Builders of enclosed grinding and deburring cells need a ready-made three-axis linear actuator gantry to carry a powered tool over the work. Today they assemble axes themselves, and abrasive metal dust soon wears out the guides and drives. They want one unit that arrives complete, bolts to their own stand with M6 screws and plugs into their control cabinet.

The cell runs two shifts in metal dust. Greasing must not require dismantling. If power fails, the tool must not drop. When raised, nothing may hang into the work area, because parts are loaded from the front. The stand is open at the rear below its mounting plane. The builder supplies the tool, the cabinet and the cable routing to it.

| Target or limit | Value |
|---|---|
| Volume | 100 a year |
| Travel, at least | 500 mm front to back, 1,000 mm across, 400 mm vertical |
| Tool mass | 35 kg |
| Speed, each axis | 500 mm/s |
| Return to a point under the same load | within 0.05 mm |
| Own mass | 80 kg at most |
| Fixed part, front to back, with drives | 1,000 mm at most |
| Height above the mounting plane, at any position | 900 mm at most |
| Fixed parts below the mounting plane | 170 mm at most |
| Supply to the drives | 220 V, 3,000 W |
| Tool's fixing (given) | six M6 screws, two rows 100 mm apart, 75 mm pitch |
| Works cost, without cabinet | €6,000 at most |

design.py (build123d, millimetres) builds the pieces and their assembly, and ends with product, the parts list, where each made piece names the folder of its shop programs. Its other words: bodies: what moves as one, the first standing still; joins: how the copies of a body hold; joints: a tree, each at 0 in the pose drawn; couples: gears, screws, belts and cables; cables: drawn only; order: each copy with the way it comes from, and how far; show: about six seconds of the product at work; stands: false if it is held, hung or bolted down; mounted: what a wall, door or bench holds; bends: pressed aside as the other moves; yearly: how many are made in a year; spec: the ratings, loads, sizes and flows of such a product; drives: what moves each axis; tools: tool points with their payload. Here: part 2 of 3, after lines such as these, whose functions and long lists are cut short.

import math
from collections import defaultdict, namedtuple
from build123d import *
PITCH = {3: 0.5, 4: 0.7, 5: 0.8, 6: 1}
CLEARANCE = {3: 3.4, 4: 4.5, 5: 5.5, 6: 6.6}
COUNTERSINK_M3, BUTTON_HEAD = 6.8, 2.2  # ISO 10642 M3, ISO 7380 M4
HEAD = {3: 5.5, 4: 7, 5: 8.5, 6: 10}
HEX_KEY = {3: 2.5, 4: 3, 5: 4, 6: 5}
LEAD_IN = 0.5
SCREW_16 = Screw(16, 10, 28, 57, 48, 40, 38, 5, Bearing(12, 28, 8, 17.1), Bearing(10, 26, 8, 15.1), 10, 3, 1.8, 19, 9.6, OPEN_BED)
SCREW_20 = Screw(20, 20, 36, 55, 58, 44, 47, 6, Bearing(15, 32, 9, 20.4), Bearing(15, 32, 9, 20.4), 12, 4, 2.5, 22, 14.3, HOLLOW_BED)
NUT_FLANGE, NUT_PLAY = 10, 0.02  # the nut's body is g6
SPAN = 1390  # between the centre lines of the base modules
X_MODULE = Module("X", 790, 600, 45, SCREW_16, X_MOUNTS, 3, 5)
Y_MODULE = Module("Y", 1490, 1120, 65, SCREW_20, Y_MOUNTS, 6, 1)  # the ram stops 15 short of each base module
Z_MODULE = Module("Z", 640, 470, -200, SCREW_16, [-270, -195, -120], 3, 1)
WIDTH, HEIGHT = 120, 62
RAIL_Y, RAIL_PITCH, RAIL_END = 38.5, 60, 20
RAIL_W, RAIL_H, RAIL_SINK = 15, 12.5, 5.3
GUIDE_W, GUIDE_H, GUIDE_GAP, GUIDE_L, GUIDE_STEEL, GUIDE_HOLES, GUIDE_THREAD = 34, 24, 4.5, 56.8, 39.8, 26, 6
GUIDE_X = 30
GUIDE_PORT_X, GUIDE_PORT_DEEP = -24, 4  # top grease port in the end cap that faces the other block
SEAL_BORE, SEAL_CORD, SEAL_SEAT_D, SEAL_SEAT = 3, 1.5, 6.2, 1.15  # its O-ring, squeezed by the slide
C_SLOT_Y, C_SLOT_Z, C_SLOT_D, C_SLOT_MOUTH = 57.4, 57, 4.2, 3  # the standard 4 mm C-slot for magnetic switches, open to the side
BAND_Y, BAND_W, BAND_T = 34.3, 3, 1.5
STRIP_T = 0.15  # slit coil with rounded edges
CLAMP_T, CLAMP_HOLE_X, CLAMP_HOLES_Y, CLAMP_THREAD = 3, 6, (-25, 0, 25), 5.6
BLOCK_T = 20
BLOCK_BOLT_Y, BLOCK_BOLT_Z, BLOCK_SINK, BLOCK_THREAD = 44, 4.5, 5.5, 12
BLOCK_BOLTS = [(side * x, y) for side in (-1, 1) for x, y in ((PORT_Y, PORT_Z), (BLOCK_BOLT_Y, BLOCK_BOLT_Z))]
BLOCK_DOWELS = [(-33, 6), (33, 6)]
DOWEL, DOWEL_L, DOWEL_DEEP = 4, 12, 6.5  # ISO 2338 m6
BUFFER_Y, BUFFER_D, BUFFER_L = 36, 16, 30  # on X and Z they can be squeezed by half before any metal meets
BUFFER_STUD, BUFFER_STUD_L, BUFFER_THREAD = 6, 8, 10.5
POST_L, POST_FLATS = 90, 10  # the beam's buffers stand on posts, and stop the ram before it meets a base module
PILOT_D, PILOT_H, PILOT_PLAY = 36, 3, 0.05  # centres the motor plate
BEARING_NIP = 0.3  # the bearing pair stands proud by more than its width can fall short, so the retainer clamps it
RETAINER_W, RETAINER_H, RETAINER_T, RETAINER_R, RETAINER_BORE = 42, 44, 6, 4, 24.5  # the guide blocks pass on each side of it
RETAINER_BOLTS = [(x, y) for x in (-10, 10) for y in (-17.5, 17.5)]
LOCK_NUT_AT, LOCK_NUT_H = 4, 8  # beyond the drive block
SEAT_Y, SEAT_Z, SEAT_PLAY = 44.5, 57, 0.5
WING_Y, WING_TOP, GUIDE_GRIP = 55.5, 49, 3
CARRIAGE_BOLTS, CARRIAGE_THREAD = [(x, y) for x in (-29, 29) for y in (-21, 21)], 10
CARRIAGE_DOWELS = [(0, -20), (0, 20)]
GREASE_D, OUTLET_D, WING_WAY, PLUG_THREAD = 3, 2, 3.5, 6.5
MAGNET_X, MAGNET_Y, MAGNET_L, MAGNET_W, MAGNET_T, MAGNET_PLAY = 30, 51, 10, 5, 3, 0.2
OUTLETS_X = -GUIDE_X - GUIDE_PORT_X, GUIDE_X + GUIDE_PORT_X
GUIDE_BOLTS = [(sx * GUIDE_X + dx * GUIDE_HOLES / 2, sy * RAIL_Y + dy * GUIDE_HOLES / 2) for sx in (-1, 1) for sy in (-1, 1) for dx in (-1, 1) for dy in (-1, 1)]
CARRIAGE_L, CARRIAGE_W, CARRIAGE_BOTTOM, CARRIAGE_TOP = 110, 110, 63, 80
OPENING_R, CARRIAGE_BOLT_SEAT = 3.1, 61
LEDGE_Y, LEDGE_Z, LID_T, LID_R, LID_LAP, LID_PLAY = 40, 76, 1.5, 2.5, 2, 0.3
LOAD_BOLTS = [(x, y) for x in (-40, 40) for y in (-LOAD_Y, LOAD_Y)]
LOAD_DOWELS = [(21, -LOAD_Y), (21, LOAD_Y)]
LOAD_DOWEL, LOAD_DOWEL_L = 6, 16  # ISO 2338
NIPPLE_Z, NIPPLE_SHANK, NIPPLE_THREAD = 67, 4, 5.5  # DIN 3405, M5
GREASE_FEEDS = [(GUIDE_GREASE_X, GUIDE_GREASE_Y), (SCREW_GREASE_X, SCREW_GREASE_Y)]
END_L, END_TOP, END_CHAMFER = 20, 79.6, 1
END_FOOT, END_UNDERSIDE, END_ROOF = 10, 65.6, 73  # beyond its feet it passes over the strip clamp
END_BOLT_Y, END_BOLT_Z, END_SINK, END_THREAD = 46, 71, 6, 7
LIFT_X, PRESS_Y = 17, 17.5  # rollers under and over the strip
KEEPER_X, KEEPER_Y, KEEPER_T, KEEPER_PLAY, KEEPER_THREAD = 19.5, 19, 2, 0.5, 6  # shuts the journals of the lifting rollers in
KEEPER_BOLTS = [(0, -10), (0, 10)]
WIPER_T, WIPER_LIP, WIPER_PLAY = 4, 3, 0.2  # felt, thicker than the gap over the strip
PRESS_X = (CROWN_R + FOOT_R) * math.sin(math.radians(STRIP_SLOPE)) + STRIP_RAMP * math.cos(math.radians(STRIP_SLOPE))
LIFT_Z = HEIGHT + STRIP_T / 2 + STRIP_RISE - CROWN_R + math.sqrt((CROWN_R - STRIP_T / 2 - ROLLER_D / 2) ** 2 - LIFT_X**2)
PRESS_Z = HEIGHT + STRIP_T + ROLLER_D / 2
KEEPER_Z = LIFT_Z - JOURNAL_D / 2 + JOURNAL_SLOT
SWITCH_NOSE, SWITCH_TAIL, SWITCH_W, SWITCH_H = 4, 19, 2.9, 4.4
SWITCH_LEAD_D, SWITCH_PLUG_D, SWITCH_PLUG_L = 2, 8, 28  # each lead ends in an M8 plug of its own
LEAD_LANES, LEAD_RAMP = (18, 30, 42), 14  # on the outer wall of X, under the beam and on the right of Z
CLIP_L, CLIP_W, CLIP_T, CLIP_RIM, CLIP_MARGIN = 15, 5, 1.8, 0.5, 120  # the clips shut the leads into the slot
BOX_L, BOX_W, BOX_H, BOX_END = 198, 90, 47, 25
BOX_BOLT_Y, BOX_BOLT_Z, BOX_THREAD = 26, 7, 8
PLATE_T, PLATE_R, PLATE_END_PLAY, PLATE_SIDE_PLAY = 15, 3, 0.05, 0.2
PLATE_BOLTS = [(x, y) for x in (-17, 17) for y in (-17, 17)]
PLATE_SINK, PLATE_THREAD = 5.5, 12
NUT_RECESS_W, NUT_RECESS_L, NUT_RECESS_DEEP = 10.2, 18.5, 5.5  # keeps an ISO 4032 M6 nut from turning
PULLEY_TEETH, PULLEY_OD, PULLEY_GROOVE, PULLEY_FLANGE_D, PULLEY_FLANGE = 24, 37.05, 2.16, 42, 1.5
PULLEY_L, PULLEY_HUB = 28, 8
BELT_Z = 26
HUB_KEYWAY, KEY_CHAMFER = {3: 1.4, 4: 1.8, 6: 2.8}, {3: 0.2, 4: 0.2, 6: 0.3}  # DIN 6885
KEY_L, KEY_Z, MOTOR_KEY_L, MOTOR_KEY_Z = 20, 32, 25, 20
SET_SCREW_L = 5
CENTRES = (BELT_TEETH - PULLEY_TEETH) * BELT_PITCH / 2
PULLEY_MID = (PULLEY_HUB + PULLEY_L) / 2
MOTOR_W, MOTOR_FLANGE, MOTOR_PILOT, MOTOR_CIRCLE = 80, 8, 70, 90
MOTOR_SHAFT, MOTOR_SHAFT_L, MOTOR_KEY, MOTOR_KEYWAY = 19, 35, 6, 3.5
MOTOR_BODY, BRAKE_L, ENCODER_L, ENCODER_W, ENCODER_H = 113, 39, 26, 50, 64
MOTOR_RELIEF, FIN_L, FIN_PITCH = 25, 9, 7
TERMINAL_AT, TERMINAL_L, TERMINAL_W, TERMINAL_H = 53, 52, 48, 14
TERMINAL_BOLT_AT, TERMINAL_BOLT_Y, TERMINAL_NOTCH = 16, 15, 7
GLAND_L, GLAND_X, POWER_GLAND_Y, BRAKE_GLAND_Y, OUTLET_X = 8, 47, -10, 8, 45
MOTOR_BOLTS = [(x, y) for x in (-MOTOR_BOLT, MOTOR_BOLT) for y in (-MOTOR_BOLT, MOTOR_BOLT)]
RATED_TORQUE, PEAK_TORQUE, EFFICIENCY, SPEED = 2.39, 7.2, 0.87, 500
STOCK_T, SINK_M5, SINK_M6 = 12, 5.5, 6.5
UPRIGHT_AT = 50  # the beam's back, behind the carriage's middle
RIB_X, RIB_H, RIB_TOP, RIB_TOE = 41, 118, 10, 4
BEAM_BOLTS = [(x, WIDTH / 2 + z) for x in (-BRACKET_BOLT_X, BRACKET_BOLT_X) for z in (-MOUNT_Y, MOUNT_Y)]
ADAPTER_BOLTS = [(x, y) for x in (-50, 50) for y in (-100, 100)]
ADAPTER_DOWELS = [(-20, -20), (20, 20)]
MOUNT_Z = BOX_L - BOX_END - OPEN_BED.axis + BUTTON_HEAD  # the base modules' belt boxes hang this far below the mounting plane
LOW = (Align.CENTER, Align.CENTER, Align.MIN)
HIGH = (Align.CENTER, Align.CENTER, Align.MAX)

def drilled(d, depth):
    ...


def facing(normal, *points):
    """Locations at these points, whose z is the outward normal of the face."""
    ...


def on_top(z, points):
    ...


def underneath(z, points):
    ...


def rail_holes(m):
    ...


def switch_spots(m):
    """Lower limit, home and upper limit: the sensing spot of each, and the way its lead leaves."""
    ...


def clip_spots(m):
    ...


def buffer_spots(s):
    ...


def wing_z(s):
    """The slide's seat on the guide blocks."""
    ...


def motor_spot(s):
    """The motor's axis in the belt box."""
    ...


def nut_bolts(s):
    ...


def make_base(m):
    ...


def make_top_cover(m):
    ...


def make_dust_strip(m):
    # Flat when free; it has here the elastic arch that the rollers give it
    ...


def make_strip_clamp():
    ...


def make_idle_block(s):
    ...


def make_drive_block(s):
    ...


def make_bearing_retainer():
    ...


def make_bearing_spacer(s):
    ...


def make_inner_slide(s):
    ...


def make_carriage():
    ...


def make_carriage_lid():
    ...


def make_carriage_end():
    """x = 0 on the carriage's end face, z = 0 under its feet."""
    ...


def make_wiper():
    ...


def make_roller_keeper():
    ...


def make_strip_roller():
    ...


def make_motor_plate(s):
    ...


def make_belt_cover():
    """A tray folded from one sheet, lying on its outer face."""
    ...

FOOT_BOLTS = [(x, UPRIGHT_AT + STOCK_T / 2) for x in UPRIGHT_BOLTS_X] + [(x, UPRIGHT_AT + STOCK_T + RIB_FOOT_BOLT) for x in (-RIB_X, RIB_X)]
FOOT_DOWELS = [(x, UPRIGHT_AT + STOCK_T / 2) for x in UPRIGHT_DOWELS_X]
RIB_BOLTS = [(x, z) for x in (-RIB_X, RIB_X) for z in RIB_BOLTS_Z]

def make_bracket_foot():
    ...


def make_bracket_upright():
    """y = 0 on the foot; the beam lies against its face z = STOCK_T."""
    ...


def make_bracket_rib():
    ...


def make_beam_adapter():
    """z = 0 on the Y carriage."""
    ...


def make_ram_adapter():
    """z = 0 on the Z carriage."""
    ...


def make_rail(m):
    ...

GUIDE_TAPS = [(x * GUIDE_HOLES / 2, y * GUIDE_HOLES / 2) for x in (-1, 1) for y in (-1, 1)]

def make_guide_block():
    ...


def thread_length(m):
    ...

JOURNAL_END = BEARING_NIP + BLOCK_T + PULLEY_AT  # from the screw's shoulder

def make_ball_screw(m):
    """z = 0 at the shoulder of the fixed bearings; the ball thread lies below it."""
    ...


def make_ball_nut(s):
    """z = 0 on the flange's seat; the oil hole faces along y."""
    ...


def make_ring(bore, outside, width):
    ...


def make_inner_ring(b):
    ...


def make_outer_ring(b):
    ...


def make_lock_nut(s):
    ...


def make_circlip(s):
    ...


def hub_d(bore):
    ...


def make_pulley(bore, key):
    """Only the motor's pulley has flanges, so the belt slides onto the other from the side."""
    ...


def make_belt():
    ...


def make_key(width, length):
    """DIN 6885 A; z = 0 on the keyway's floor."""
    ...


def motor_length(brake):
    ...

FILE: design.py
def make_motor(brake):
    """z = 0 on the flange's face; the terminal box is on the +x side."""
    half, rear = MOTOR_W / 2, -motor_length(brake)
    with BuildPart() as motor:
        with BuildSketch():
            RectangleRounded(MOTOR_W, MOTOR_W, 5)
            with Locations(*MOTOR_BOLTS):
                Circle(CLEARANCE[6] / 2, mode=Mode.SUBTRACT)
        extrude(amount=-MOTOR_FLANGE)
        Cylinder(MOTOR_PILOT / 2, PILOT_H, align=LOW)
        with BuildSketch() as frame:  # the corners are relieved for the screws and their key
            Rectangle(MOTOR_W, MOTOR_W)
            with GridLocations(2 * (MOTOR_RELIEF + 15), 2 * (MOTOR_RELIEF + 15), 2, 2):
                RectangleRounded(30, 30, 7, mode=Mode.SUBTRACT)
            fillet([v for v in frame.vertices() if max(abs(v.X), abs(v.Y)) > half - 0.01], 2.5)
        extrude(amount=rear)
        with Locations((0, 0, rear)):  # cooling fins on the rear shield
            with PolarLocations(half, 4):
                with GridLocations(0, FIN_PITCH, 1, 5):
                    Box(7, 3, FIN_L, align=LOW, mode=Mode.SUBTRACT)
        with BuildSketch(Plane.XY.offset(rear + FIN_L + 8)):  # joint between frame and rear shield
            Rectangle(2 * MOTOR_W, 2 * MOTOR_W)
            Rectangle(MOTOR_W - 1.2, MOTOR_W - 1.2, mode=Mode.SUBTRACT)
        extrude(amount=0.8, mode=Mode.SUBTRACT)
        with BuildSketch(Plane.XY.offset(rear)):  # encoder cap
            RectangleRounded(ENCODER_H, ENCODER_W, 9)
        extrude(amount=-ENCODER_L)
        chamfer(motor.edges().group_by(Axis.Z)[0], 2)
        with BuildSketch(Plane.YZ.offset(ENCODER_H / 2)):  # its cable outlet
            with Locations((0, rear - ENCODER_L / 2 + 1)):
                RectangleRounded(28, ENCODER_L - 4, 4)
        extrude(amount=OUTLET_X - ENCODER_H / 2, taper=12)
        with BuildSketch(Plane.YZ.offset(half - 4)):  # terminal box
            with Locations((0, -TERMINAL_AT - TERMINAL_L / 2)):
                RectangleRounded(TERMINAL_W, TERMINAL_L, 4)
        extrude(amount=TERMINAL_H + 4)
        chamfer(motor.edges().group_by(Axis.X)[-1], 2.5)
        with BuildSketch(Plane.YZ.offset(half + TERMINAL_H)):  # its two screws sit in notches
            with Locations(*[(way * TERMINAL_W / 2, -TERMINAL_AT - TERMINAL_BOLT_AT) for way in (-1, 1)]):
                SlotCenterToCenter(TERMINAL_W - 2 * TERMINAL_BOLT_Y, TERMINAL_NOTCH)
        extrude(amount=-TERMINAL_NOTCH, mode=Mode.SUBTRACT)
        with facing((1, 0, 0), *[(half + TERMINAL_H - TERMINAL_NOTCH, way * TERMINAL_BOLT_Y, -TERMINAL_AT - TERMINAL_BOLT_AT) for way in (-1, 1)]):
            Cylinder(HEAD[3] / 2, 2, align=LOW)
        with on_top(-TERMINAL_AT, [(GLAND_X - 1, POWER_GLAND_Y)]):
            Cylinder(5, GLAND_L, align=LOW)
        if brake:
            with on_top(-TERMINAL_AT, [(GLAND_X - 1, BRAKE_GLAND_Y)]):
                Cylinder(4, GLAND_L, align=LOW)
        with Locations((0, 0, PILOT_H)):
            drilled(MOTOR_SHAFT + 0.1, PILOT_H + 40.1)
    return motor.part


def make_motor_shaft():
    with BuildPart() as shaft:
        with Locations((0, 0, -40)):
            Cylinder(MOTOR_SHAFT / 2, 40 + MOTOR_SHAFT_L, align=LOW)
        chamfer(shaft.edges().group_by(Axis.Z)[-1], LEAD_IN)
        with BuildSketch(Plane.YZ.offset(MOTOR_SHAFT / 2 - MOTOR_KEYWAY)):
            with Locations((0, MOTOR_KEY_Z)):
                SlotOverall(MOTOR_KEY_L, MOTOR_KEY, rotation=90)
        extrude(amount=MOTOR_KEYWAY, mode=Mode.SUBTRACT)
    return shaft.part


def make_plug(wide, thick, long, boot):
    """A keyed plug with its latch; its lead comes in at the origin, from above."""
    with BuildPart() as plug:
        with Locations((0, 0, -6)):
            Box(wide, thick, long, align=HIGH)
        fillet(plug.edges().filter_by(Axis.Z), 2)
        Cylinder(boot / 2, 6, align=HIGH)
        with Locations((0, 0, -6 - long)):
            Box(wide - 3, thick - 3, 9, align=HIGH)
        with Locations((0, -thick / 2, -6 - long / 2)):
            Box(4, 3, long / 2, align=HIGH)
    return plug.part


# ======== Bought: small parts

def make_magnetic_band(m):
    with BuildPart() as band:
        Box(m.length - 2, BAND_W, BAND_T, align=HIGH)
    return band.part


def make_buffer():
    with BuildPart() as buffer:
        Cylinder(BUFFER_D / 2, BUFFER_L, align=LOW)
        fillet(buffer.edges().group_by(Axis.Z)[-1], 2)
        Cylinder(BUFFER_STUD / 2, BUFFER_STUD_L, align=HIGH)
    return buffer.part


def make_grease_nipple():
    with BuildPart() as nipple:  # a sprung ball shuts its funnel
        with BuildSketch():
            RegularPolygon(3, 6, major_radius=False)
        extrude(amount=2.5)
        Cylinder(2.5, NIPPLE_SHANK, align=HIGH)
        with Locations((0, 0, 2.5)):
            Cone(0.8, 2, 1.2, align=HIGH, mode=Mode.SUBTRACT)
    return nipple.part


def make_buffer_post():
    with BuildPart() as post:
        with BuildSketch():
            RegularPolygon(POST_FLATS / 2, 6, major_radius=False)
        extrude(amount=POST_L)
        Cylinder(BUFFER_STUD / 2, BUFFER_STUD_L, align=HIGH)
        with Locations((0, 0, POST_L)):
            drilled(BUFFER_STUD, BUFFER_THREAD)
    return post.part


def make_port_seal():
    with BuildPart() as seal:
        Torus((SEAL_BORE + SEAL_CORD) / 2, SEAL_CORD / 2)
    return seal.part


def make_magnet():
    with BuildPart() as magnet:
        Box(MAGNET_L, MAGNET_W, MAGNET_T, align=HIGH)
    return magnet.part


def make_switch():
    """The origin is its sensing spot, on the slot's axis; z points out of the slot's mouth."""
    top = SWITCH_H - C_SLOT_D / 2
    with BuildPart() as switch:
        with BuildSketch(Plane.YZ.offset(-SWITCH_NOSE)):
            Circle(C_SLOT_D / 2)
            Rectangle(SWITCH_W, top, align=(Align.CENTER, Align.MIN))
            Rectangle(SWITCH_W, 2 * SWITCH_H, mode=Mode.INTERSECT)
        extrude(amount=SWITCH_NOSE + SWITCH_TAIL)
        with Locations((SWITCH_TAIL - SWITCH_NOSE, 0, 0)):  # the screw that spreads its clamp in the slot
            hex_socket(top, 1.5, 1)
    return switch.part


def make_slot_clip():
    """In the frame of the switch."""
    face = WIDTH / 2 - C_SLOT_Y
    with BuildPart() as clip:
        with BuildSketch(Plane.YZ):
            Circle(C_SLOT_D / 2)
            Rectangle(C_SLOT_MOUTH, face, align=(Align.CENTER, Align.MIN))
            with Locations((0, face)):
                Rectangle(C_SLOT_D, CLIP_T, align=(Align.CENTER, Align.MAX), mode=Mode.INTERSECT)
                Rectangle(CLIP_W, CLIP_RIM, align=(Align.CENTER, Align.MIN))
        extrude(amount=CLIP_L / 2, both=True)
    return clip.part


def make_switch_plug():
    """Its lead comes in at the origin, from above."""
    with BuildPart() as plug:
        Cylinder(SWITCH_PLUG_D / 2, SWITCH_PLUG_L, align=HIGH)
        chamfer(plug.edges().group_by(Axis.Z)[-1], 2)
        with underneath(-SWITCH_PLUG_L, [(0, 0)]):
            drilled(6, 6)
    return plug.part


def hex_socket(z, across, deep):
    with BuildSketch(Plane.XY.offset(z)) as socket:
        RegularPolygon(across / 2, 6, major_radius=False)
    extrude(socket.sketch, amount=-deep, mode=Mode.SUBTRACT)


def make_cap_screw(size, length):
    with BuildPart() as screw:
        Cylinder(HEAD[size] / 2, size, align=LOW)
        Cylinder(size / 2, length, align=HIGH)
        hex_socket(size, HEX_KEY[size], 0.55 * size)
    return screw.part


def make_button_screw():
    with BuildPart() as screw:  # M4 x 8
        with BuildSketch(Plane.XZ):
            with BuildLine():
                Polyline((1.55, BUTTON_HEAD), (0, BUTTON_HEAD), (0, -8), (2, -8), (2, 0), (3.8, 0), (3.8, 0.33))
                RadiusArc((3.8, 0.33), (1.55, BUTTON_HEAD), -4.4)
            make_face()
        revolve(axis=Axis.Z)
        hex_socket(BUTTON_HEAD, 2.5, 1.3)
    return screw.part


def make_countersunk_screw(length):
    with BuildPart() as screw:  # M3
        Cone(1.5, 3.36, 1.86, align=HIGH)
        Cylinder(1.5, length, align=HIGH)
        hex_socket(0, 2, 1.2)
    return screw.part


def make_set_screw():
    with BuildPart() as screw:
        Cylinder(2, SET_SCREW_L, align=HIGH)
        chamfer(screw.edges().group_by(Axis.Z)[0], 0.6)
        hex_socket(0, 2, 2)
    return screw.part


def make_motor_nut():
    with BuildPart() as nut:
        with BuildSketch():
            RegularPolygon(5, 6, major_radius=False)
            Circle(3, mode=Mode.SUBTRACT)
        extrude(amount=5.2)
    return nut.part


def make_dowel(d, length):
    with BuildPart() as dowel:
        Cylinder(d / 2, length, align=LOW)
        chamfer(dowel.edges().filter_by(GeomType.CIRCLE), d / 10)
    return dowel.part


# ======== Where everything sits

def frame(origin, x_dir, z_dir):
    return Plane(origin, x_dir, z_dir).location


def toward(normal, *point):
    return Plane(origin=point, z_dir=normal).location


# A unit is one of the four modules: its size, place, the body of its profile, the body of its carriage, and the sides of its motor and of its switches.
Unit = namedtuple("Unit", "name module at fixed moving motor_beside switch_side")
BEAM_Z = MOUNT_Z + CARRIAGE_TOP + STOCK_T + WIDTH / 2
BASE_Y = -UPRIGHT_AT - X_MODULE.carriage
RAM_Y = -2 * (CARRIAGE_TOP + STOCK_T)
RAM_Z = BEAM_Z - Z_MODULE.carriage
LEFT = Unit("left", X_MODULE, frame((-SPAN / 2, BASE_Y, MOUNT_Z), (0, 1, 0), (0, 0, 1)), "frame", "bridge", False, 1)
RIGHT = Unit("right", X_MODULE, frame((SPAN / 2, BASE_Y, MOUNT_Z), (0, 1, 0), (0, 0, 1)), "frame", "bridge", False, -1)
BEAM = Unit("beam", Y_MODULE, frame((0, 0, BEAM_Z), (1, 0, 0), (0, -1, 0)), "bridge", "saddle", True, -1)
RAM = Unit("ram", Z_MODULE, frame((Y_MODULE.carriage, RAM_Y, RAM_Z), (0, 0, 1), (0, 1, 0)), "ram", "saddle", False, 1)
UNITS = [LEFT, RIGHT, BEAM, RAM]

PLACES = defaultdict(list)  # piece: the locations of its copies
BODIES = defaultdict(list)  # body: its copies
COPIES = defaultdict(list)  # (unit, role): its copies
SIZED = " X", " Y", " Z", " 16", " 20"


def place(unit, body, piece, *spots, role=None):
    role = role or next((piece.removesuffix(tag) for tag in SIZED if piece.endswith(tag)), piece)
    for spot in spots:
        PLACES[piece].append(spot)
        copy = f"{piece}-{len(PLACES[piece])}"
        BODIES[body].append(copy)
        COPIES[unit.name, role].append(copy)


def drive_frame(u):
    return u.at * frame((u.module.length / 2, 0, 0), (0, 1, 0), (1, 0, 0))


def idle_frame(u):
    return u.at * frame((-u.module.length / 2, 0, 0), (0, -1, 0), (-1, 0, 0))


def box_frame(u):
    return u.at * frame((u.module.length / 2 + BLOCK_T, 0, u.module.screw.bed.axis), (0, 1, 0) if u.motor_beside else (0, 0, -1), (1, 0, 0))


def motor_frame(u):
    return box_frame(u) * Pos(*motor_spot(u.module.screw))


def slot_frame(u, x, ahead=1):
    return u.at * frame((x, u.switch_side * C_SLOT_Y, C_SLOT_Z), (ahead, 0, 0), (0, u.switch_side, 0))


def post_length(u):
    return POST_L if u is BEAM else 0


def carriage_frame(u):
    return u.at * Pos(u.module.carriage, 0, 0)


FLIP, HALF_TURN, RADIAL = Rot(180, 0, 0), Rot(0, 0, 180), Rot(0, 90, 0)


def place_profile(u):
    m, s, at = u.module, u.module.screw, u.at
    put = lambda piece, *spots, **role: place(u, u.fixed, piece, *spots, **role)
    put(f"Base profile {m.name}", at)
    put(f"Top cover {m.name}", at, at * HALF_TURN)
    put(f"Magnetic band {m.name}", *[at * Pos(0, y, HEIGHT) for y in (BAND_Y, -BAND_Y)])
    put(f"Dust strip {m.name}", at * Pos(0, 0, HEIGHT))
    put(f"Rail {m.name}", *[at * Pos(0, y, s.bed.rail_seat) for y in (-RAIL_Y, RAIL_Y)])
    put("Rail screw", *[at * Pos(x, y, s.bed.rail_seat + RAIL_H - RAIL_SINK) for y in (-RAIL_Y, RAIL_Y) for x in rail_holes(m)])
    put("Magnetic switch", *[slot_frame(u, x, ahead) for x, ahead in switch_spots(m)])
    put("Slot clip", *[slot_frame(u, x) for x in clip_spots(m)])
    for end, block, turn in (("Drive", drive_frame(u), Pos()), ("Idle", idle_frame(u), HALF_TURN)):
        put(f"{end} block {s.d}", block)
        put("Block screw", *[block * Pos(x, y, BLOCK_T - BLOCK_SINK) for x, y in BLOCK_BOLTS], role=f"{end} screw")
        put("Dowel", *[block * Pos(x, y, -DOWEL_L / 2) for x, y in BLOCK_DOWELS], role=f"{end} dowel")
        seats = [block * Pos(x, y) * FLIP for x, y in buffer_spots(s)]
        if u is BEAM:
            put("Buffer post", *seats, role=f"{end} post")
        put("Buffer", *[seat * Pos(0, 0, post_length(u)) for seat in seats], role=f"{end} buffer")
        clamp = at * turn * Pos(m.length / 2, 0, HEIGHT + STRIP_T)
        put("Strip clamp", clamp)
        put("Clamp screw", *[clamp * Pos(CLAMP_HOLE_X, y, CLAMP_T) for y in CLAMP_HOLES_Y])
    retainer = drive_frame(u) * Pos(0, s.bed.axis, -BEARING_NIP - RETAINER_T)
    put("Bearing retainer", retainer)
    put("Retainer screw", *[retainer * Pos(x, y) * FLIP for x, y in RETAINER_BOLTS])


def place_carriage(u):
    s, at = u.module.screw, carriage_frame(u)
    put = lambda piece, *spots, **role: place(u, u.moving, piece, *spots, **role)
    blocks = [at * turn * Pos(GUIDE_X, y, s.bed.rail_seat) for turn in (Pos(), HALF_TURN) for y in (-RAIL_Y, RAIL_Y)]
    put("Guide block", *blocks)
    put("Port seal", *[block * Pos(GUIDE_PORT_X, 0, GUIDE_H - SEAL_SEAT / 2) for block in blocks])
    put(f"Inner slide {s.d}", at)
    put("Guide screw", *[at * Pos(x, y, wing_z(s) + GUIDE_GRIP) for x, y in GUIDE_BOLTS])
    put("Magnet", at * Pos(MAGNET_X, u.switch_side * MAGNET_Y, WING_TOP))
    nut = at * frame((-s.bed.slide / 2, 0, s.bed.axis), (0, 1, 0), (1, 0, 0))
    put(f"Ball nut {s.d}", nut)
    put(f"Nut screw {s.d}", *[nut * Pos(y, z, -NUT_FLANGE) * FLIP for y, z in nut_bolts(s)])
    put("Grease plug", *[at * toward((0, side, 0), x, side * WING_Y, wing_z(s) + WING_WAY) for side in (-1, 1) for x in OUTLETS_X])
    put("Dowel", *[at * Pos(x, y, SEAT_Z - DOWEL_L / 2) for x, y in CARRIAGE_DOWELS], role="Slide dowel")
    put("Carriage", at)
    put("Carriage screw", *[at * Pos(x, y, CARRIAGE_BOLT_SEAT) for x, y in CARRIAGE_BOLTS])
    put("Grease nipple", *[at * toward((0, way, 0), x, way * CARRIAGE_W / 2, NIPPLE_Z) for way in (-1, 1) for x, _ in GREASE_FEEDS])
    put("Strip roller", *[at * toward((0, 1, 0), x, 0, LIFT_Z) for x in (-LIFT_X, LIFT_X)], role="Lifting roller")
    put("Roller keeper", at * Pos(0, 0, KEEPER_Z))
    put("Keeper screw", *[at * Pos(x, y, KEEPER_Z + KEEPER_T) for x, y in KEEPER_BOLTS])
    put("Carriage lid", at * Pos(0, 0, LEDGE_Z))
    for end in (at, at * HALF_TURN):
        put("Strip roller", *[end * toward((0, 1, 0), PRESS_X, y, PRESS_Z) for y in (-PRESS_Y, PRESS_Y)], role="Pressing roller")
        put("Carriage end", end * Pos(CARRIAGE_L / 2, 0, CARRIAGE_BOTTOM))
        put("Wiper", end * Pos(CARRIAGE_L / 2, 0, END_UNDERSIDE - WIPER_T))
        put("End screw", *[end * toward((1, 0, 0), CARRIAGE_L / 2 + END_L - END_SINK, y, END_BOLT_Z) for y in (-END_BOLT_Y, END_BOLT_Y)])
    put("Load dowel", *[at * Pos(x, y, CARRIAGE_TOP - LOAD_DOWEL_L / 2) for x, y in LOAD_DOWELS])
    put("Load screw", *[at * Pos(x, y, CARRIAGE_TOP + STOCK_T - SINK_M6) for x, y in LOAD_BOLTS])


def belt_angle(u):
    return math.degrees(math.asin(motor_spot(u.module.screw)[1] / CENTRES))


def keyed(u):
    """Turns a shaft so that its pulley's grooves meet the belt's teeth."""
    return Rot(0, 0, belt_angle(u) + 180 / PULLEY_TEETH)


def set_screw_spots(pulley, bore, key, keyway):
    return [pulley * toward((1, 0, 0), bore / 2 - keyway + key + SET_SCREW_L, 0, PULLEY_HUB / 2), pulley * toward((0, 1, 0), 0, bore / 2 + SET_SCREW_L, PULLEY_HUB / 2)]


def place_drive(u):
    m, s, box, motor = u.module, u.module.screw, box_frame(u), motor_frame(u)
    put = lambda piece, *spots, **role: place(u, u.fixed, piece, *spots, **role)
    on_screw = lambda piece, *spots, **role: place(u, f"{u.name} screw", piece, *spots, **role)
    on_rotor = lambda piece, *spots, **role: place(u, f"{u.name} rotor", piece, *spots, **role)
    shaft = box * keyed(u)
    shoulder = shaft * Pos(0, 0, -BLOCK_T - BEARING_NIP)
    pair = [shoulder, shoulder * Pos(0, 0, s.fixed.width)]
    far = shoulder * Pos(0, 0, -thread_length(m) - s.floating.width)
    on_screw(f"Ball screw {m.name}", shoulder)
    put(f"Fixed bearing outer ring {s.d}", *pair)
    on_screw(f"Fixed bearing inner ring {s.d}", *pair)
    put(f"Idle bearing outer ring {s.d}", far)
    on_screw(f"Idle bearing inner ring {s.d}", far)
    on_screw(f"Circlip {s.d}", far * Pos(0, 0, -1))
    on_screw(f"Bearing spacer {s.d}", shoulder * Pos(0, 0, 2 * s.fixed.width))
    on_screw(f"Lock nut {s.d}", shaft * Pos(0, 0, LOCK_NUT_AT))
    on_screw(f"Screw key {s.d}", shaft * Pos(s.seat / 2 - s.keyway, 0, KEY_Z) * RADIAL)
    pulley = shaft * Pos(0, 0, BELT_Z + PULLEY_MID) * FLIP
    on_screw(f"Screw pulley {s.d}", pulley)
    on_screw("Set screw", *set_screw_spots(pulley, s.seat, s.key, s.keyway), role="Screw set screw")
    put(f"Motor plate {s.d}", box)
    put("Plate screw", *[box * Pos(x, y, PLATE_T - PLATE_SINK) for x, y in PLATE_BOLTS])
    put("Brake servo" if u is RAM else "Servo", motor, role="Servo")
    rotor = motor * keyed(u)
    on_rotor("Brake servo shaft" if u is RAM else "Servo shaft", rotor, role="Servo shaft")
    on_rotor("Motor key", rotor * Pos(MOTOR_SHAFT / 2 - MOTOR_KEYWAY, 0, MOTOR_KEY_Z) * RADIAL)
    pulley = rotor * Pos(0, 0, BELT_Z - PULLEY_MID)
    on_rotor("Motor pulley", pulley)
    on_rotor("Set screw", *set_screw_spots(pulley, MOTOR_SHAFT, MOTOR_KEY, MOTOR_KEYWAY), role="Motor set screw")
    put("Motor screw", *[motor * Pos(x, y, -MOTOR_FLANGE) * FLIP for x, y in MOTOR_BOLTS])
    put("Motor nut", *[motor * Pos(x, y, PLATE_T - NUT_RECESS_DEEP) for x, y in MOTOR_BOLTS])
    put("Belt", box * Pos(0, 0, BELT_Z) * Rot(0, 0, belt_angle(u)))
    middle = box * Pos(BOX_L / 2 - BOX_END, motor_spot(s)[1])
    put("Belt cover", middle * Pos(0, 0, BOX_H) * FLIP)
    put("Cover screw", *[middle * toward((way, 0, 0), way * BOX_L / 2, y, BOX_BOLT_Z) for way in (-1, 1) for y in (-BOX_BOLT_Y, BOX_BOLT_Y)])


def plate_on_carriage(u):
    """The frame of a plate whose y runs along the module."""
    return carriage_frame(u) * Pos(0, 0, CARRIAGE_TOP) * Rot(0, 0, -90)


def place_bracket(u):
    put = lambda piece, *spots, **role: place(u, "bridge", piece, *spots, **role)
    foot = plate_on_carriage(u)
    upright = foot * frame((0, UPRIGHT_AT + STOCK_T, STOCK_T), (1, 0, 0), (0, -1, 0))
    put("Bracket foot", foot)
    put("Bracket upright", upright)
    put("Bracket rib", *[foot * frame((x - STOCK_T / 2, UPRIGHT_AT + STOCK_T, STOCK_T), (0, 1, 0), (1, 0, 0)) for x in (-RIB_X, RIB_X)])
    put("Dowel", *[foot * Pos(x, y, STOCK_T - DOWEL_L / 2) for x, y in FOOT_DOWELS], role="Foot dowel")
    put("Bracket screw", *[foot * Pos(x, y, SINK_M5) * FLIP for x, y in FOOT_BOLTS], role="Foot screw")
    put("Bracket screw", *[upright * Pos(x, y, STOCK_T - SINK_M5) for x, y in RIB_BOLTS], role="Rib screw")
    put("Beam washer", *[upright * Pos(x, y) * FLIP for x, y in BEAM_BOLTS])
    put("Beam screw", *[upright * Pos(x, y, -1.6) * FLIP for x, y in BEAM_BOLTS])


def place_adapters():
    plate = carriage_frame(BEAM) * Pos(0, 0, CARRIAGE_TOP)
    place(BEAM, "saddle", "Beam adapter", plate)
    place(BEAM, "saddle", "Dowel", *[plate * Pos(x, y, STOCK_T - DOWEL_L / 2) for x, y in ADAPTER_DOWELS], role="Adapter dowel")
    place(BEAM, "saddle", "Adapter screw", *[plate * Pos(x, y) * FLIP for x, y in ADAPTER_BOLTS])
    place(RAM, "saddle", "Ram adapter", plate_on_carriage(RAM))


# ---- Leads: those of the motors, in the motor's frame, hang free; all end in plugs
Lead = namedtuple("Lead", "d finish plug")
POWER = Lead(8, "#e0703a rubber", "Power plug")
ENCODER = Lead(5, "#2f9a4a rubber", "Encoder plug")
BRAKE = Lead(5, "black rubber", "Brake plug")
GLAND_Z = GLAND_L - TERMINAL_AT


def motor_leads(u):
    power = [(GLAND_X - 1, POWER_GLAND_Y, GLAND_Z), (GLAND_X - 1, POWER_GLAND_Y, GLAND_Z + 4)]
    outlet_z = -motor_length(u is RAM) - ENCODER_L / 2
    encoder = [(OUTLET_X, 0, outlet_z), (OUTLET_X + 4, 0, outlet_z + 2)]
    if u is RAM:
        brake = [(GLAND_X - 1, BRAKE_GLAND_Y, GLAND_Z), (GLAND_X - 1, BRAKE_GLAND_Y, GLAND_Z + 3)]
        return [(POWER, power + [(62, -10, -12), (78, 12, 2), (74, 38, -13), (62, 49, -50), (56, 51, -115), (55, 49, -230), (55, 50, -252)]),
                (BRAKE, brake + [(54, 10, -22), (62, 24, -16), (60, 37, -38), (53, 42, -105), (53, 39, -215), (53, 33, -270)]),
                (ENCODER, encoder + [(66, 7, -132), (70, 33, -105), (62, 83, -94), (46, 120, -103), (40, 132, -128), (40, 107, -200), (40, 91, -258), (40, 90, -274)])]
    if u is BEAM:
        return [(POWER, power + [(52, 4, -16), (54, 32, -11), (36, 54, -30), (5, 57, -62), (-22, 52, -96), (-29, 41, -117), (-28, 30, -132), (-14, 20, -154), (6, 0, -157), (12, -18, -152)]),
                (ENCODER, encoder + [(72, 6, -88), (88, 27, -52), (79, 46, -32), (58, 62, -30), (26, 68, -54), (-27, 68, -88), (-65, 56, -100), (-98, 52, -101), (-108, 52, -103)])]
    out = 1 if u is LEFT else -1  # under the base modules
    return [(POWER, power + [(47, -10 + 14 * out, -16), (44, -10 + 44 * out, -12), (24, 60 * out, -42), (-16, 62 * out, -90), (-44, 62 * out, -150)]),
            (ENCODER, [encoder[0], (OUTLET_X + 2, 2 * out, outlet_z), (51, 18 * out, -129), (40, 38 * out, -140), (8, 42 * out, -152), (-28, 34 * out, -168), (-44, 30 * out, -190)])]


def switch_leads(u):
    """Points and directions of the three leads, in the module's frame: along the slot, then side by side on the wall."""
    (lower, _), (home, _), (upper, _) = switch_spots(u.module)
    ahead, back, down, across = (1, 0, 0), (-1, 0, 0), (0, 0, -1), (0, -1, 0)
    d, bend, off = SWITCH_LEAD_D, (C_SLOT_Z - LEAD_LANES[-1]) / 2, SWITCH_PLUG_D / 2 + SWITCH_LEAD_D
    wall = WIDTH / 2 + d / 2
    seated = lambda x, heading, rise=0: ((x, C_SLOT_Y, C_SLOT_Z + rise), heading)
    outside = lambda x, heading: ((x, wall, C_SLOT_Z), heading)
    exits = [upper - SWITCH_TAIL - k * LEAD_RAMP for k in (4, 3, 1)]
    leads = [[seated(lower + SWITCH_TAIL, ahead), outside(home - SWITCH_NOSE - d, ahead), outside(home + SWITCH_TAIL + d, ahead),  # round the home switch
              seated(home + SWITCH_TAIL + 2 * LEAD_RAMP, ahead, d / 2), seated(exits[0] - LEAD_RAMP, ahead, d / 2), outside(exits[0], ahead)],
             [seated(home + SWITCH_TAIL, ahead), seated(home + SWITCH_TAIL + LEAD_RAMP, ahead, -d / 2), seated(exits[1] - LEAD_RAMP, ahead, -d / 2), outside(exits[1], ahead)],
             [seated(upper - SWITCH_TAIL, back), outside(exits[2], back)]]
    for k, (lead, lane, x) in enumerate(zip(leads, LEAD_LANES, (exits[0] + bend, exits[1] + bend, exits[2] - bend))):
        lead += [((x, wall, z), down) for z in sorted({C_SLOT_Z - bend, lane + bend}, reverse=True)] + [((x + bend, wall, lane), ahead)]
        if u is RAM:  # round the drive block and behind the motor, where the plugs cannot meet a base module
            x, y = u.module.length / 2 + 1.5 * d * (k + 1), LEAD_LANES[1] - lane
            lead += [((x - bend, wall, lane), ahead), ((x, wall + d, lane - bend), down), ((x, wall + d, bend - off), down), ((x, wall + d - bend, -off), across),
                     ((x, y + bend, -off), across), ((x - bend, y, -off), back), ((u.module.length / 2 - LEAD_RAMP, y, -off), back)]
        else:
            lead.append(((exits[2] + LEAD_RAMP, WIDTH / 2 + off, lane), ahead))
    mirrored = lambda x, y, z: (x, u.switch_side * y, z)
    return [[(mirrored(*p), mirrored(*heading)) for p, heading in lead] for lead in leads]


def place_plugs(u):
    for lead in switch_leads(u):
        end, heading = lead[-1]
        place(u, u.fixed, "Switch plug", u.at * toward(-Vector(heading), *end))
    for lead, points in motor_leads(u):
        back = (Vector(points[-2]) - Vector(points[-1])).normalized()
        wide = Vector(0, 1, 0) if u is not BEAM else Vector(0, 0, 1) if lead is ENCODER else Vector(1, 0, 0)
        place(u, u.fixed, lead.plug, motor_frame(u) * frame(points[-1], wide - back * wide.dot(back), back))


for unit in UNITS:
    place_profile(unit)
    place_carriage(unit)
    place_drive(unit)
    place_plugs(unit)
place_bracket(LEFT)
place_bracket(RIGHT)
place_adapters()


def copies(piece, shape):
    return [spot * shape for spot in PLACES[piece]]


if __name__ == "__main__":
    assembly = Compound(children=[
        *copies("Base profile X", make_base(X_MODULE)),  # Base profile X
        *copies("Base profile Y", make_base(Y_MODULE)),  # Base profile Y
        *copies("Base profile Z", make_base(Z_MODULE)),  # Base profile Z
        *copies("Top cover X", make_top_cover(X_MODULE)),  # Top cover X
        *copies("Top cover Y", make_top_cover(Y_MODULE)),  # Top cover Y
        *copies("Top cover Z", make_top_cover(Z_MODULE)),  # Top cover Z
        *copies("Dust strip X", make_dust_strip(X_MODULE)),  # Dust strip X
        *copies("Dust strip Y", make_dust_strip(Y_MODULE)),  # Dust strip Y
        *copies("Dust strip Z", make_dust_strip(Z_MODULE)),  # Dust strip Z
        *copies("Strip clamp", make_strip_clamp()),  # Strip clamp
        *copies("Drive block 16", make_drive_block(SCREW_16)),  # Drive block 16
        *copies("Drive block 20", make_drive_block(SCREW_20)),  # Drive block 20
        *copies("Idle block 16", make_idle_block(SCREW_16)),  # Idle block 16
        *copies("Idle block 20", make_idle_block(SCREW_20)),  # Idle block 20
        *copies("Bearing retainer", make_bearing_retainer()),  # Bearing retainer
        *copies("Bearing spacer 16", make_bearing_spacer(SCREW_16)),  # Bearing spacer 16
        *copies("Bearing spacer 20", make_bearing_spacer(SCREW_20)),  # Bearing spacer 20
        *copies("Inner slide 16", make_inner_slide(SCREW_16)),  # Inner slide 16
        *copies("Inner slide 20", make_inner_slide(SCREW_20)),  # Inner slide 20
        *copies("Carriage", make_carriage()),  # Carriage
        *copies("Carriage lid", make_carriage_lid()),  # Carriage lid
        *copies("Carriage end", make_carriage_end()),  # Carriage end
        *copies("Strip roller", make_strip_roller()),  # Strip roller
        *copies("Roller keeper", make_roller_keeper()),  # Roller keeper
        *copies("Wiper", make_wiper()),  # Wiper
        *copies("Motor plate 16", make_motor_plate(SCREW_16)),  # Motor plate 16
        *copies("Motor plate 20", make_motor_plate(SCREW_20)),  # Motor plate 20
        *copies("Belt cover", make_belt_cover()),  # Belt cover
        *copies("Bracket foot", make_bracket_foot()),  # Bracket foot
        *copies("Bracket upright", make_bracket_upright()),  # Bracket upright
        *copies("Bracket rib", make_bracket_rib()),  # Bracket rib
        *copies("Beam adapter", make_beam_adapter()),  # Beam adapter
        *copies("Ram adapter", make_ram_adapter()),  # Ram adapter
        *copies("Rail X", make_rail(X_MODULE)),  # Rail X
        *copies("Rail Y", make_rail(Y_MODULE)),  # Rail Y
        *copies("Rail Z", make_rail(Z_MODULE)),  # Rail Z
        *copies("Guide block", make_guide_block()),  # Guide block
        *copies("Ball screw X", make_ball_screw(X_MODULE)),  # Ball screw X
        *copies("Ball screw Y", make_ball_screw(Y_MODULE)),  # Ball screw Y
        *copies("Ball screw Z", make_ball_screw(Z_MODULE)),  # Ball screw Z
        *copies("Ball nut 16", make_ball_nut(SCREW_16)),  # Ball nut 16
        *copies("Ball nut 20", make_ball_nut(SCREW_20)),  # Ball nut 20
        *copies("Fixed bearing inner ring 16", make_inner_ring(SCREW_16.fixed)),  # Fixed bearing inner ring 16
        *copies("Fixed bearing outer ring 16", make_outer_ring(SCREW_16.fixed)),  # Fixed bearing outer ring 16
        *copies("Fixed bearing inner ring 20", make_inner_ring(SCREW_20.fixed)),  # Fixed bearing inner ring 20
        *copies("Fixed bearing outer ring 20", make_outer_ring(SCREW_20.fixed)),  # Fixed bearing outer ring 20
        *copies("Idle bearing inner ring 16", make_inner_ring(SCREW_16.floating)),  # Idle bearing inner ring 16
        *copies("Idle bearing outer ring 16", make_outer_ring(SCREW_16.floating)),  # Idle bearing outer ring 16
        *copies("Idle bearing inner ring 20", make_inner_ring(SCREW_20.floating)),  # Idle bearing inner ring 20
        *copies("Idle bearing outer ring 20", make_outer_ring(SCREW_20.floating)),  # Idle bearing outer ring 20
        *copies("Lock nut 16", make_lock_nut(SCREW_16)),  # Lock nut 16
        *copies("Lock nut 20", make_lock_nut(SCREW_20)),  # Lock nut 20

        *copies("Circlip 16", make_circlip(SCREW_16)),  # Circlip 16
        *copies("Circlip 20", make_circlip(SCREW_20)),  # Circlip 20
        *copies("Screw key 16", make_key(SCREW_16.key, KEY_L)),  # Screw key 16
        *copies("Screw key 20", make_key(SCREW_20.key, KEY_L)),  # Screw key 20
        *copies("Motor key", make_key(MOTOR_KEY, MOTOR_KEY_L)),  # Motor key
        *copies("Screw pulley 16", make_pulley(SCREW_16.seat, SCREW_16.key)),  # Screw pulley 16
        *copies("Screw pulley 20", make_pulley(SCREW_20.seat, SCREW_20.key)),  # Screw pulley 20
        *copies("Motor pulley", make_pulley(MOTOR_SHAFT, MOTOR_KEY)),  # Motor pulley
        *copies("Belt", make_belt()),  # Belt
        *copies("Servo", make_motor(brake=False)),  # Servo
        *copies("Servo shaft", make_motor_shaft()),  # Servo shaft
        *copies("Brake servo", make_motor(brake=True)),  # Brake servo
        *copies("Brake servo shaft", make_motor_shaft()),  # Brake servo shaft
        *copies("Power plug", make_plug(12, 12, 14, 9)),  # Power plug
        *copies("Encoder plug", make_plug(30, 14, 23, 9)),  # Encoder plug
        *copies("Brake plug", make_plug(10, 7, 10, 6)),  # Brake plug
        *copies("Magnetic switch", make_switch()),  # Magnetic switch
        *copies("Switch plug", make_switch_plug()),  # Switch plug
        *copies("Slot clip", make_slot_clip()),  # Slot clip
        *copies("Magnet", make_magnet()),  # Magnet
        *copies("Port seal", make_port_seal()),  # Port seal
        *copies("Magnetic band X", make_magnetic_band(X_MODULE)),  # Magnetic band X
        *copies("Magnetic band Y", make_magnetic_band(Y_MODULE)),  # Magnetic band Y
        *copies("Magnetic band Z", make_magnetic_band(Z_MODULE)),  # Magnetic band Z
        *copies("Buffer", make_buffer()),  # Buffer
        *copies("Buffer post", make_buffer_post()),  # Buffer post
        *copies("Grease plug", make_set_screw()),  # Grease plug
        *copies("Grease nipple", make_grease_nipple()),  # Grease nipple
        *copies("Dowel", make_dowel(DOWEL, DOWEL_L)),  # Dowel
        *copies("Load dowel", make_dowel(LOAD_DOWEL, LOAD_DOWEL_L)),  # Load dowel
        *copies("Rail screw", make_cap_screw(4, 16)),  # Rail screw
        *copies("Guide screw", make_cap_screw(4, 8)),  # Guide screw
        *copies("Retainer screw", make_cap_screw(4, 12)),  # Retainer screw
        *copies("Block screw", make_cap_screw(5, 25)),  # Block screw
        *copies("Nut screw 16", make_cap_screw(5, 20)),  # Nut screw 16
        *copies("Nut screw 20", make_cap_screw(6, 20)),  # Nut screw 20
        *copies("Carriage screw", make_cap_screw(5, 12)),  # Carriage screw
        *copies("End screw", make_cap_screw(3, 20)),  # End screw
        *copies("Plate screw", make_cap_screw(5, 20)),  # Plate screw
        *copies("Motor screw", make_cap_screw(6, 25)),  # Motor screw
        *copies("Load screw", make_cap_screw(6, 16)),  # Load screw
        *copies("Bracket screw", make_cap_screw(5, 16)),  # Bracket screw
        *copies("Beam screw", make_cap_screw(6, 25)),  # Beam screw
        *copies("Adapter screw", make_cap_screw(6, 20)),  # Adapter screw
        *copies("Clamp screw", make_countersunk_screw(8)),  # Clamp screw
        *copies("Keeper screw", make_countersunk_screw(6)),  # Keeper screw
        *copies("Cover screw", make_button_screw()),  # Cover screw
        *copies("Set screw", make_set_screw()),  # Set screw
        *copies("Motor nut", make_motor_nut()),  # Motor nut
        *copies("Beam washer", make_ring(6.4, 12, 1.6)),  # Beam washer
    ])


# ======== The product

def made(folder, material, finish, **more):
    return {"folder": folder, "material": material, "finish": finish, **more}


def bought(name, material, finish, grams, **more):
    return {"bought": name, "material": material, "finish": finish, "grams": grams, **more}


def thread(male, d, pitch, start, end):
    return {"male": male, "d": d, "pitch": pitch, "from": list(start), "to": list(end)}


def pulley(bore, key, grams):
    z, rim = PULLEY_HUB / 2, hub_d(bore) / 2
    return bought(f"timing pulley HTD 5M, {PULLEY_TEETH} teeth, 15 mm belt, bore {bore}, keyway" + ", no flanges" * (bore != MOTOR_SHAFT), "aluminium 6061", "aluminium", grams,
                  threads=[thread(False, 4, 0.7, (bore / 2 + HUB_KEYWAY[key], 0, z), (rim, 0, z)), thread(False, 4, 0.7, (0, bore / 2, z), (0, rim, z))])


def screw_name(s):
    return f"ball screw and nut {s.d} x {s.lead}, C7, cut to length, ends machined, oil hole in the nut's body"


PROFILE, PLATE = "aluminium 6063-T6", "aluminium 6061-T6"
SILVER, BLACK, MOTOR_GREY = "#d3dadd anodised aluminium", "#17181b anodised aluminium", "#333b3f paint"
GUIDE = "profile rail and carriage 15, low, cut to length, 7.8 kN, top grease port"
SERVO = "AC servo motor 750 W, 220 V, 4.7 A, 3000 rpm, 2.39 N m, 80 mm flange, with encoder"
BRAKE_SERVO = SERVO + " and 24 V brake 3.2 N m"
BUFFER_SCREW = thread(True, BUFFER_STUD, PITCH[BUFFER_STUD], (0, 0, 0), (0, 0, -BUFFER_STUD_L))

PIECES = {
    "Strip clamp": made("strip_clamp", PLATE, BLACK),
    "Bearing retainer": made("bearing_retainer", "structural steel S355", "blackened steel"),
    "Carriage": made("carriage", PLATE, BLACK),
    "Carriage lid": made("carriage_lid", "aluminium 5052-H32", BLACK),
    "Carriage end": made("carriage_end", PLATE, BLACK),
    "Strip roller": made("strip_roller", "acetal (POM)", "white plastic"),
    "Roller keeper": made("roller_keeper", "stainless steel 304", "stainless steel"),
    "Wiper": made("wiper", "felt", "#d8d4c8 felt"),
    "Belt cover": made("belt_cover", "aluminium 5052-H32", BLACK),
    "Bracket foot": made("bracket_foot", PLATE, BLACK),
    "Bracket upright": made("bracket_upright", PLATE, BLACK),
    "Bracket rib": made("bracket_rib", PLATE, BLACK),
    "Beam adapter": made("beam_adapter", PLATE, BLACK),
    "Ram adapter": made("ram_adapter", PLATE, BLACK),
    "Guide block": bought(GUIDE, "bearing steel", "ground steel", 150, threads=[thread(False, 4, 0.7, (x, y, GUIDE_H), (x, y, GUIDE_H - GUIDE_THREAD)) for x, y in GUIDE_TAPS]),
    "Servo": bought(SERVO, "aluminium", MOTOR_GREY, 2640),
    "Servo shaft": bought(SERVO, "steel", "bright steel", 160),
    "Brake servo": bought(BRAKE_SERVO, "aluminium", MOTOR_GREY, 3520),
    "Brake servo shaft": bought(BRAKE_SERVO, "steel", "bright steel", 160),
    "Motor pulley": pulley(MOTOR_SHAFT, MOTOR_KEY, 52),
    "Motor key": bought("parallel key DIN6885 A 6 x 6 x 25, steel C45", "steel C45", "bright steel", 6.7),
    "Belt": bought("timing belt round-tooth 5 mm, 15 wide, endless, 360 long, 72 teeth", "rubber", "black rubber", 18, flexible=True),
    "Power plug": bought("servo power plug, 4 pins, keyed, 250 V 15 A", "PA6", "white plastic", 6),
    "Encoder plug": bought("servo encoder plug, 9 pins, keyed, shielded", "PA6", "black plastic", 14),
    "Brake plug": bought("brake plug, 2 pins, keyed, 24 V 5 A", "PA6", "white plastic", 2),
    "Magnetic switch": bought("drop-in magnetic switch for the 4 mm C-slot, with clamp screw, NPN, 24 V 10 mA, three-core lead", "PBT", "black plastic", 2),
    "Switch plug": bought("moulded sensor plug M8, 3 pins, keyed, 30 V 3 A", "PA6", "black plastic", 3),
    "Slot clip": bought("cable clip for the 4 mm C-slot, 15 long", "TPE", "grey rubber", 0.1),
    "Magnet": bought("block magnet NdFeB N42, 10 x 5 x 3, magnetised along its length", "NdFeB", "nickel", 1.1),
    "Port seal": {"bought": f"ORING {SEAL_BORE}x{SEAL_CORD}"},
    "Buffer post": bought(f"male-female hexagon standoff M{BUFFER_STUD} x {POST_L} + {BUFFER_STUD_L}, {POST_FLATS} across flats, steel", "steel", "zinc steel", 61,
                          threads=[BUFFER_SCREW, thread(False, BUFFER_STUD, PITCH[BUFFER_STUD], (0, 0, POST_L), (0, 0, POST_L - BUFFER_THREAD))]),
    "Buffer": bought(f"polyurethane stop buffer {BUFFER_D} x {BUFFER_L}, 95 Shore A, with M{BUFFER_STUD} stud", "rubber", "#c9a13b rubber", 11, threads=[BUFFER_SCREW]),
    "Grease nipple": bought("flush grease nipple DIN 3405, M5", "brass", "brass", 1, threads=[thread(True, 5, 0.8, (0, 0, 0), (0, 0, -NIPPLE_SHANK))]),
    "Dowel": {"bought": "ISO2338 4x12"},
    "Load dowel": {"bought": "ISO2338 6x16"},
    "Rail screw": {"bought": "ISO4762 M4x16"},
    "Guide screw": {"bought": "ISO4762 M4x8"},
    "Retainer screw": {"bought": "ISO4762 M4x12"},
    "Block screw": {"bought": "ISO4762 M5x25", "finish": "stainless steel"},
    "Nut screw 16": {"bought": "ISO4762 M5x20"},
    "Nut screw 20": {"bought": "ISO4762 M6x20"},
    "Carriage screw": {"bought": "ISO4762 M5x12"},
    "End screw": {"bought": "ISO4762 M3x20", "finish": "blackened steel"},
    "Plate screw": {"bought": "ISO4762 M5x20"},
    "Motor screw": {"bought": "ISO4762 M6x25", "finish": "stainless steel"},
    "Load screw": {"bought": "ISO4762 M6x16", "finish": "blackened steel"},
    "Bracket screw": {"bought": "ISO4762 M5x16"},
    "Beam screw": {"bought": "ISO4762 M6x25", "finish": "stainless steel"},
    "Adapter screw": {"bought": "ISO4762 M6x20", "finish": "stainless steel"},
    "Clamp screw": {"bought": "ISO10642 M3x8", "finish": "stainless steel"},
    "Keeper screw": {"bought": "ISO10642 M3x6", "finish": "stainless steel"},
    "Cover screw": {"bought": "ISO7380 M4x8", "finish": "stainless steel"},
    "Set screw": {"bought": "ISO4026 M4x5"},
    "Grease plug": {"bought": "ISO4026 M4x5"},
    "Motor nut": {"bought": "ISO4032 M6"},
    "Beam washer": {"bought": "ISO7089 M6", "finish": "stainless steel"},
}
for m in (X_MODULE, Y_MODULE, Z_MODULE):
    s, tag = m.screw, m.name.lower()
    PIECES |= {
        f"Base profile {m.name}": made(f"base_profile_{tag}", PROFILE, SILVER),
        f"Top cover {m.name}": made(f"top_cover_{tag}", PROFILE, SILVER),
        f"Dust strip {m.name}": made(f"dust_strip_{tag}", "stainless spring steel 301", "stainless steel", flexible=True),
        f"Rail {m.name}": bought(GUIDE, "bearing steel", "ground steel", round(1.25 * m.length)),
        f"Magnetic band {m.name}": bought(f"magnetic tape 3 x 1.5, {m.length - 2} long", "bonded ferrite", "#3a302b plastic", round(0.017 * m.length)),
        f"Ball screw {m.name}": bought(screw_name(s), "bearing steel", "bright steel", round(0.0055 * s.d**2 * (m.length + 40)),
                                       threads=[thread(True, s.fixed.bore, 1, (0, 0, JOURNAL_END), (0, 0, JOURNAL_END - 14))]),
    }
for s, fixed, floating, grams in ((SCREW_16, 7001, 6000, {"nut": 241, "inner": 7, "outer": 16, "lock": 14}),
                                  (SCREW_20, 7002, 6002, {"nut": 380, "inner": 9, "outer": 21, "lock": 18})):
    angular = f"angular contact ball bearing {fixed}, {s.fixed.bore} x {s.fixed.outside} x {s.fixed.width}, of a matched DB pair, light preload, width 0/-0.1"
    PIECES |= {
        f"Drive block {s.d}": made(f"drive_block_{s.d}", PLATE, BLACK),
        f"Idle block {s.d}": made(f"idle_block_{s.d}", PLATE, BLACK),
        f"Inner slide {s.d}": made(f"inner_slide_{s.d}", PLATE, "aluminium"),
        f"Motor plate {s.d}": made(f"motor_plate_{s.d}", PLATE, BLACK),
        f"Bearing spacer {s.d}": made(f"bearing_spacer_{s.d}", "steel C45", "blackened steel"),
        f"Ball nut {s.d}": bought(screw_name(s), "bearing steel", "grey steel", grams["nut"]),
        f"Fixed bearing inner ring {s.d}": bought(angular, "bearing steel", "ground steel", grams["inner"]),
        f"Fixed bearing outer ring {s.d}": bought(angular, "bearing steel", "ground steel", grams["outer"]),
        f"Idle bearing inner ring {s.d}": {"bought": f"BEARING {floating}"},
        f"Idle bearing outer ring {s.d}": {"bought": f"BEARING {floating}"},
        f"Lock nut {s.d}": bought(f"square bearing lock nut M{s.fixed.bore}x1, self-locking", "steel", "blackened steel", grams["lock"],
                                  threads=[thread(False, s.fixed.bore, 1, (0, 0, 0), (0, 0, LOCK_NUT_H))]),
        f"Circlip {s.d}": bought(f"shaft circlip DIN 471 {s.floating.bore} x 1, groove {s.groove} x 1.1", "spring steel", "blackened spring steel", 0.5, flexible=True),
        f"Screw key {s.d}": bought(f"parallel key DIN6885 A {s.key} x {s.key} x {KEY_L}, steel C45", "steel C45", "bright steel", 0.15 * s.key**2),
        f"Screw pulley {s.d}": pulley(s.seat, s.key, 55),
    }


def of(u, role):
    return COPIES[u.name, role]


def point(at, *p):
    return [round(v, 3) for v in (at * Pos(*p)).position]


def way(at, *direction):
    return [round(v, 4) for v in (at * Pos(*direction)).position - at.position]


def step(names, direction, travel):
    return {"put": names, "from": direction, "travel": travel}


def group(name, steps, direction, travel):
    return [{"group": name, "steps": steps}, step([f"@{name}"], direction, travel)]


def end_piece_steps(u, k):
    """It is built aside, pressed down on the strip, and pushed over the lid's end."""
    name, down = f"{u.name} end piece {k + 1}", way(u.at, 0, 0, -1)
    steps = [{"put": [of(u, "Carriage end")[k]]}, step(of(u, "Pressing roller")[2 * k:2 * k + 2], down, 15), step([of(u, "Wiper")[k]], down, 10)]
    return [{"group": name, "steps": steps}, {"put": [f"@{name}"], "path": [way(u.at, -5 if k else 5, 0, 0), way(u.at, 0, 0, 25)]}]


def module_steps(u):
    m, c = u.module, lambda role: of(u, role)
    up, down, drive, idle = way(u.at, 0, 0, 1), way(u.at, 0, 0, -1), way(u.at, 1, 0, 0), way(u.at, -1, 0, 0)
    switch_side = way(u.at, 0, u.switch_side, 0)
    shaft = box_frame(u) * keyed(u)
    key_side, to_motor, from_motor = way(shaft, 1, 0, 0), way(box_frame(u), 1, 0, 0), way(box_frame(u), -1, 0, 0)
    outer, inner = c("Fixed bearing outer ring"), c("Fixed bearing inner ring")
    fittings = lambda end, inward: [step(names, inward, 15) for names in (c(f"{end} dowel"), c(f"{end} post"), c(f"{end} buffer")) if names]
    return [
        {"put": c("Base profile")},
        step(c("Rail"), up, 60), step(c("Rail screw"), up, 60),
        step(c("Guide block")[:2], idle, m.length / 2 + m.carriage + 70), step(c("Guide block")[2:], idle, m.length / 2 + m.carriage + 10),
        step(c("Port seal"), up, 30),
        *group(f"{u.name} slide", [
            {"put": c("Inner slide")}, step(c("Slide dowel"), up, 20), step(c("Magnet"), up, 15),
            step(c("Grease plug")[:2], way(u.at, 0, -1, 0), 10), step(c("Grease plug")[2:], way(u.at, 0, 1, 0), 10),
            step(c("Ball screw") + c("Ball nut"), idle, m.length / 2 - m.carriage + 140), step(c("Nut screw"), idle, 30)], up, 70),
        step(c("Guide screw"), up, 40),
        step(c("Top cover"), up, 30), step(c("Magnetic band"), up, 10),
        *group(f"{u.name} drive end", [
            {"put": c("Drive block")},
            step([outer[1], inner[1]], idle, 45), step([outer[0], inner[0]], idle, 35),
            step(c("Bearing retainer"), idle, 30), step(c("Retainer screw"), idle, 30), *fittings("Drive", idle)], drive, 90 + post_length(u)),
        step(c("Drive screw"), drive, 35), step(c("Bearing spacer"), drive, 55), step(c("Lock nut"), drive, 45),
        step(c("Idle bearing outer ring") + c("Idle bearing inner ring"), idle, 20), step(c("Circlip"), idle, 10),
        *group(f"{u.name} idle end", [{"put": c("Idle block")}, *fittings("Idle", drive)], idle, 40 + post_length(u)),
        # The slide is run up to each end block in turn, so that the nut centres it, and only then are that block's screws tightened.
        step(c("Idle screw"), idle, 35),
        *group(f"{u.name} carriage", [
            {"put": c("Carriage")}, step(c("Load dowel"), up, 15),
            step(c("Grease nipple")[:2], way(u.at, 0, -1, 0), 10), step(c("Grease nipple")[2:], way(u.at, 0, 1, 0), 10)], up, 20),
        step(c("Carriage screw"), up, 40), step(c("Lifting roller"), up, 30), step(c("Roller keeper"), up, 20), step(c("Keeper screw"), up, 25),
        step(c("Dust strip"), up, 30), step(c("Strip clamp"), up, 10), step(c("Clamp screw"), up, 15),
        step(c("Carriage lid"), up, 15), *end_piece_steps(u, 0), *end_piece_steps(u, 1),
        step(c("End screw")[:2], drive, 20), step(c("End screw")[2:], idle, 20),
        step(c("Motor plate"), drive, 50), step(c("Plate screw"), drive, 40),
        # Set screws, grease plugs and motor nuts go in with thread locker.
        step(c("Screw key"), key_side, 10), step(c("Screw pulley"), drive, 35),
        step(c("Screw set screw")[:1], key_side, 15), step(c("Screw set screw")[1:], way(shaft, 0, -1, 0), 15),
        *group(f"{u.name} motor", [
            {"put": c("Servo") + c("Servo shaft")}, step(c("Motor key"), key_side, 10), step(c("Motor pulley"), drive, 35),
            step(c("Motor set screw")[:1], key_side, 15), step(c("Motor set screw")[1:], way(shaft, 0, 1, 0), 15)], idle, 45),
        step(c("Motor nut"), drive, 15), step(c("Motor screw"), idle, 30),
        # The endless belt is looped over the motor's pulley and slid onto the screw's; the motor is then drawn back and its screws tightened
        {"put": c("Belt"), "in_place": "wound"},
        step(c("Belt cover"), drive, 55), step(c("Cover screw")[:2], from_motor, 12), step(c("Cover screw")[2:], to_motor, 12),
        step(c("Magnetic switch"), switch_side, 10), step(c("Slot clip"), switch_side, 10),
        # The plugs come with the motor and the switches, on their leads
        step(c("Power plug") + c("Encoder plug") + c("Brake plug"), to_motor, 20), step(c("Switch plug"), down if u is RAM else switch_side, 10),
    ]


UP, DOWN, FRONT, REAR = [0, 0, 1], [0, 0, -1], [0, -1, 0], [0, 1, 0]


def base_steps(u):
    c = lambda role: of(u, role)
    bracket = [{"put": c("Bracket foot")}, step(c("Foot dowel"), UP, 15), step(c("Bracket upright"), UP, 20), step(c("Bracket rib"), REAR, 40),
               step(c("Rib screw"), FRONT, 25), step(c("Foot screw"), DOWN, 25)]
    return [*group(f"{u.name} module", module_steps(u), UP, 250), *group(f"{u.name} bracket", bracket, UP, 20), step(c("Load screw"), UP, 25)]


ORDER = [
    *base_steps(LEFT), *base_steps(RIGHT),
    *group("beam module", module_steps(BEAM), UP, 160),
    step(of(LEFT, "Beam washer") + of(RIGHT, "Beam washer"), REAR, 40), step(of(LEFT, "Beam screw") + of(RIGHT, "Beam screw"), REAR, 50),
    step(of(BEAM, "Beam adapter"), FRONT, 20), step(of(BEAM, "Load screw"), FRONT, 25), step(of(BEAM, "Adapter dowel"), FRONT, 15),
    *group("ram module", [*module_steps(RAM), step(of(RAM, "Ram adapter"), REAR, 20), step(of(RAM, "Load screw"), REAR, 25)], FRONT, 40),
    step(of(BEAM, "Adapter screw"), REAR, 35),
]


def module_joins(u):
    c = lambda role: of(u, role)
    pressed = [("Drive dowel", "Drive block"), ("Idle dowel", "Idle block"), ("Slide dowel", "Inner slide"), ("Load dowel", "Carriage"),
               ("Foot dowel", "Bracket foot"), ("Adapter dowel", "Beam adapter")]
    glued = [("Magnetic band", "Top cover"), ("Wiper", "Carriage end"), ("Magnet", "Inner slide")]
    cover = c("Top cover")[0 if u.switch_side > 0 else 1]
    return ([[copy, seat, "glue"] for role, on in glued for copy, seat in zip(c(role), c(on))]
            + [[pin, c(seat)[0], "press"] for role, seat in pressed for pin in c(role)]
            + [[switch, cover, "clamp"] for switch in c("Magnetic switch")] + [[clip, cover, "snap"] for clip in c("Slot clip")])


def slide(name, u, on, moves, sign):
    m = u.module
    return {"name": name, "type": "slide", "on": on, "moves": moves, "at": point(carriage_frame(u), 0, 0, m.screw.bed.axis), "axis": way(u.at, 1, 0, 0),
            "range": sorted(sign * (end * m.stroke / 2 - m.carriage) for end in (-1, 1))}


def spindles(u):
    return [{"name": f"{u.name} {part}", "type": "hinge", "on": u.fixed, "moves": f"{u.name} {part}", "at": point(at, 0, 0, 0), "axis": way(u.at, 1, 0, 0)}
            for part, at in (("screw", box_frame(u)), ("rotor", motor_frame(u)))]


def gearing(u):
    """A right-hand screw turns backward to draw its nut toward the drive end; on Z the nut stands still and the screw travels."""
    c = lambda role: of(u, role)[0]
    return [{"follows": f"{u.name} screw", "drive": u.module.name, "ratio": (360 if u is RAM else -360) / u.module.screw.lead, "between": [c("Ball screw"), c("Ball nut")], "unit": True},
            {"follows": f"{u.name} rotor", "drive": f"{u.name} screw", "between": [c("Motor pulley"), c("Screw pulley")], "belt": c("Belt")}]


def servo_drive(u):
    newtons = lambda torque: round(torque * 2 * math.pi * EFFICIENCY / (u.module.screw.lead / 1000), -1)
    return {"joint": u.module.name, "by": of(u, "Servo") + of(u, "Servo shaft"), "rated": newtons(RATED_TORQUE), "peak": newtons(PEAK_TORQUE), "speed": SPEED, "brake": u is RAM}


def cable(body, at, d, finish, course):
    return {"d": d, "finish": finish, "through": [[body, point(at, *p), way(at, *heading)] for p, heading in course]}


def smooth(points):
    ahead = [(Vector(b) - Vector(a)).normalized() for a, b in zip(points, points[1:])]
    return zip(points, [ahead[0], *[(a + b).normalized() for a, b in zip(ahead, ahead[1:])], ahead[-1]])
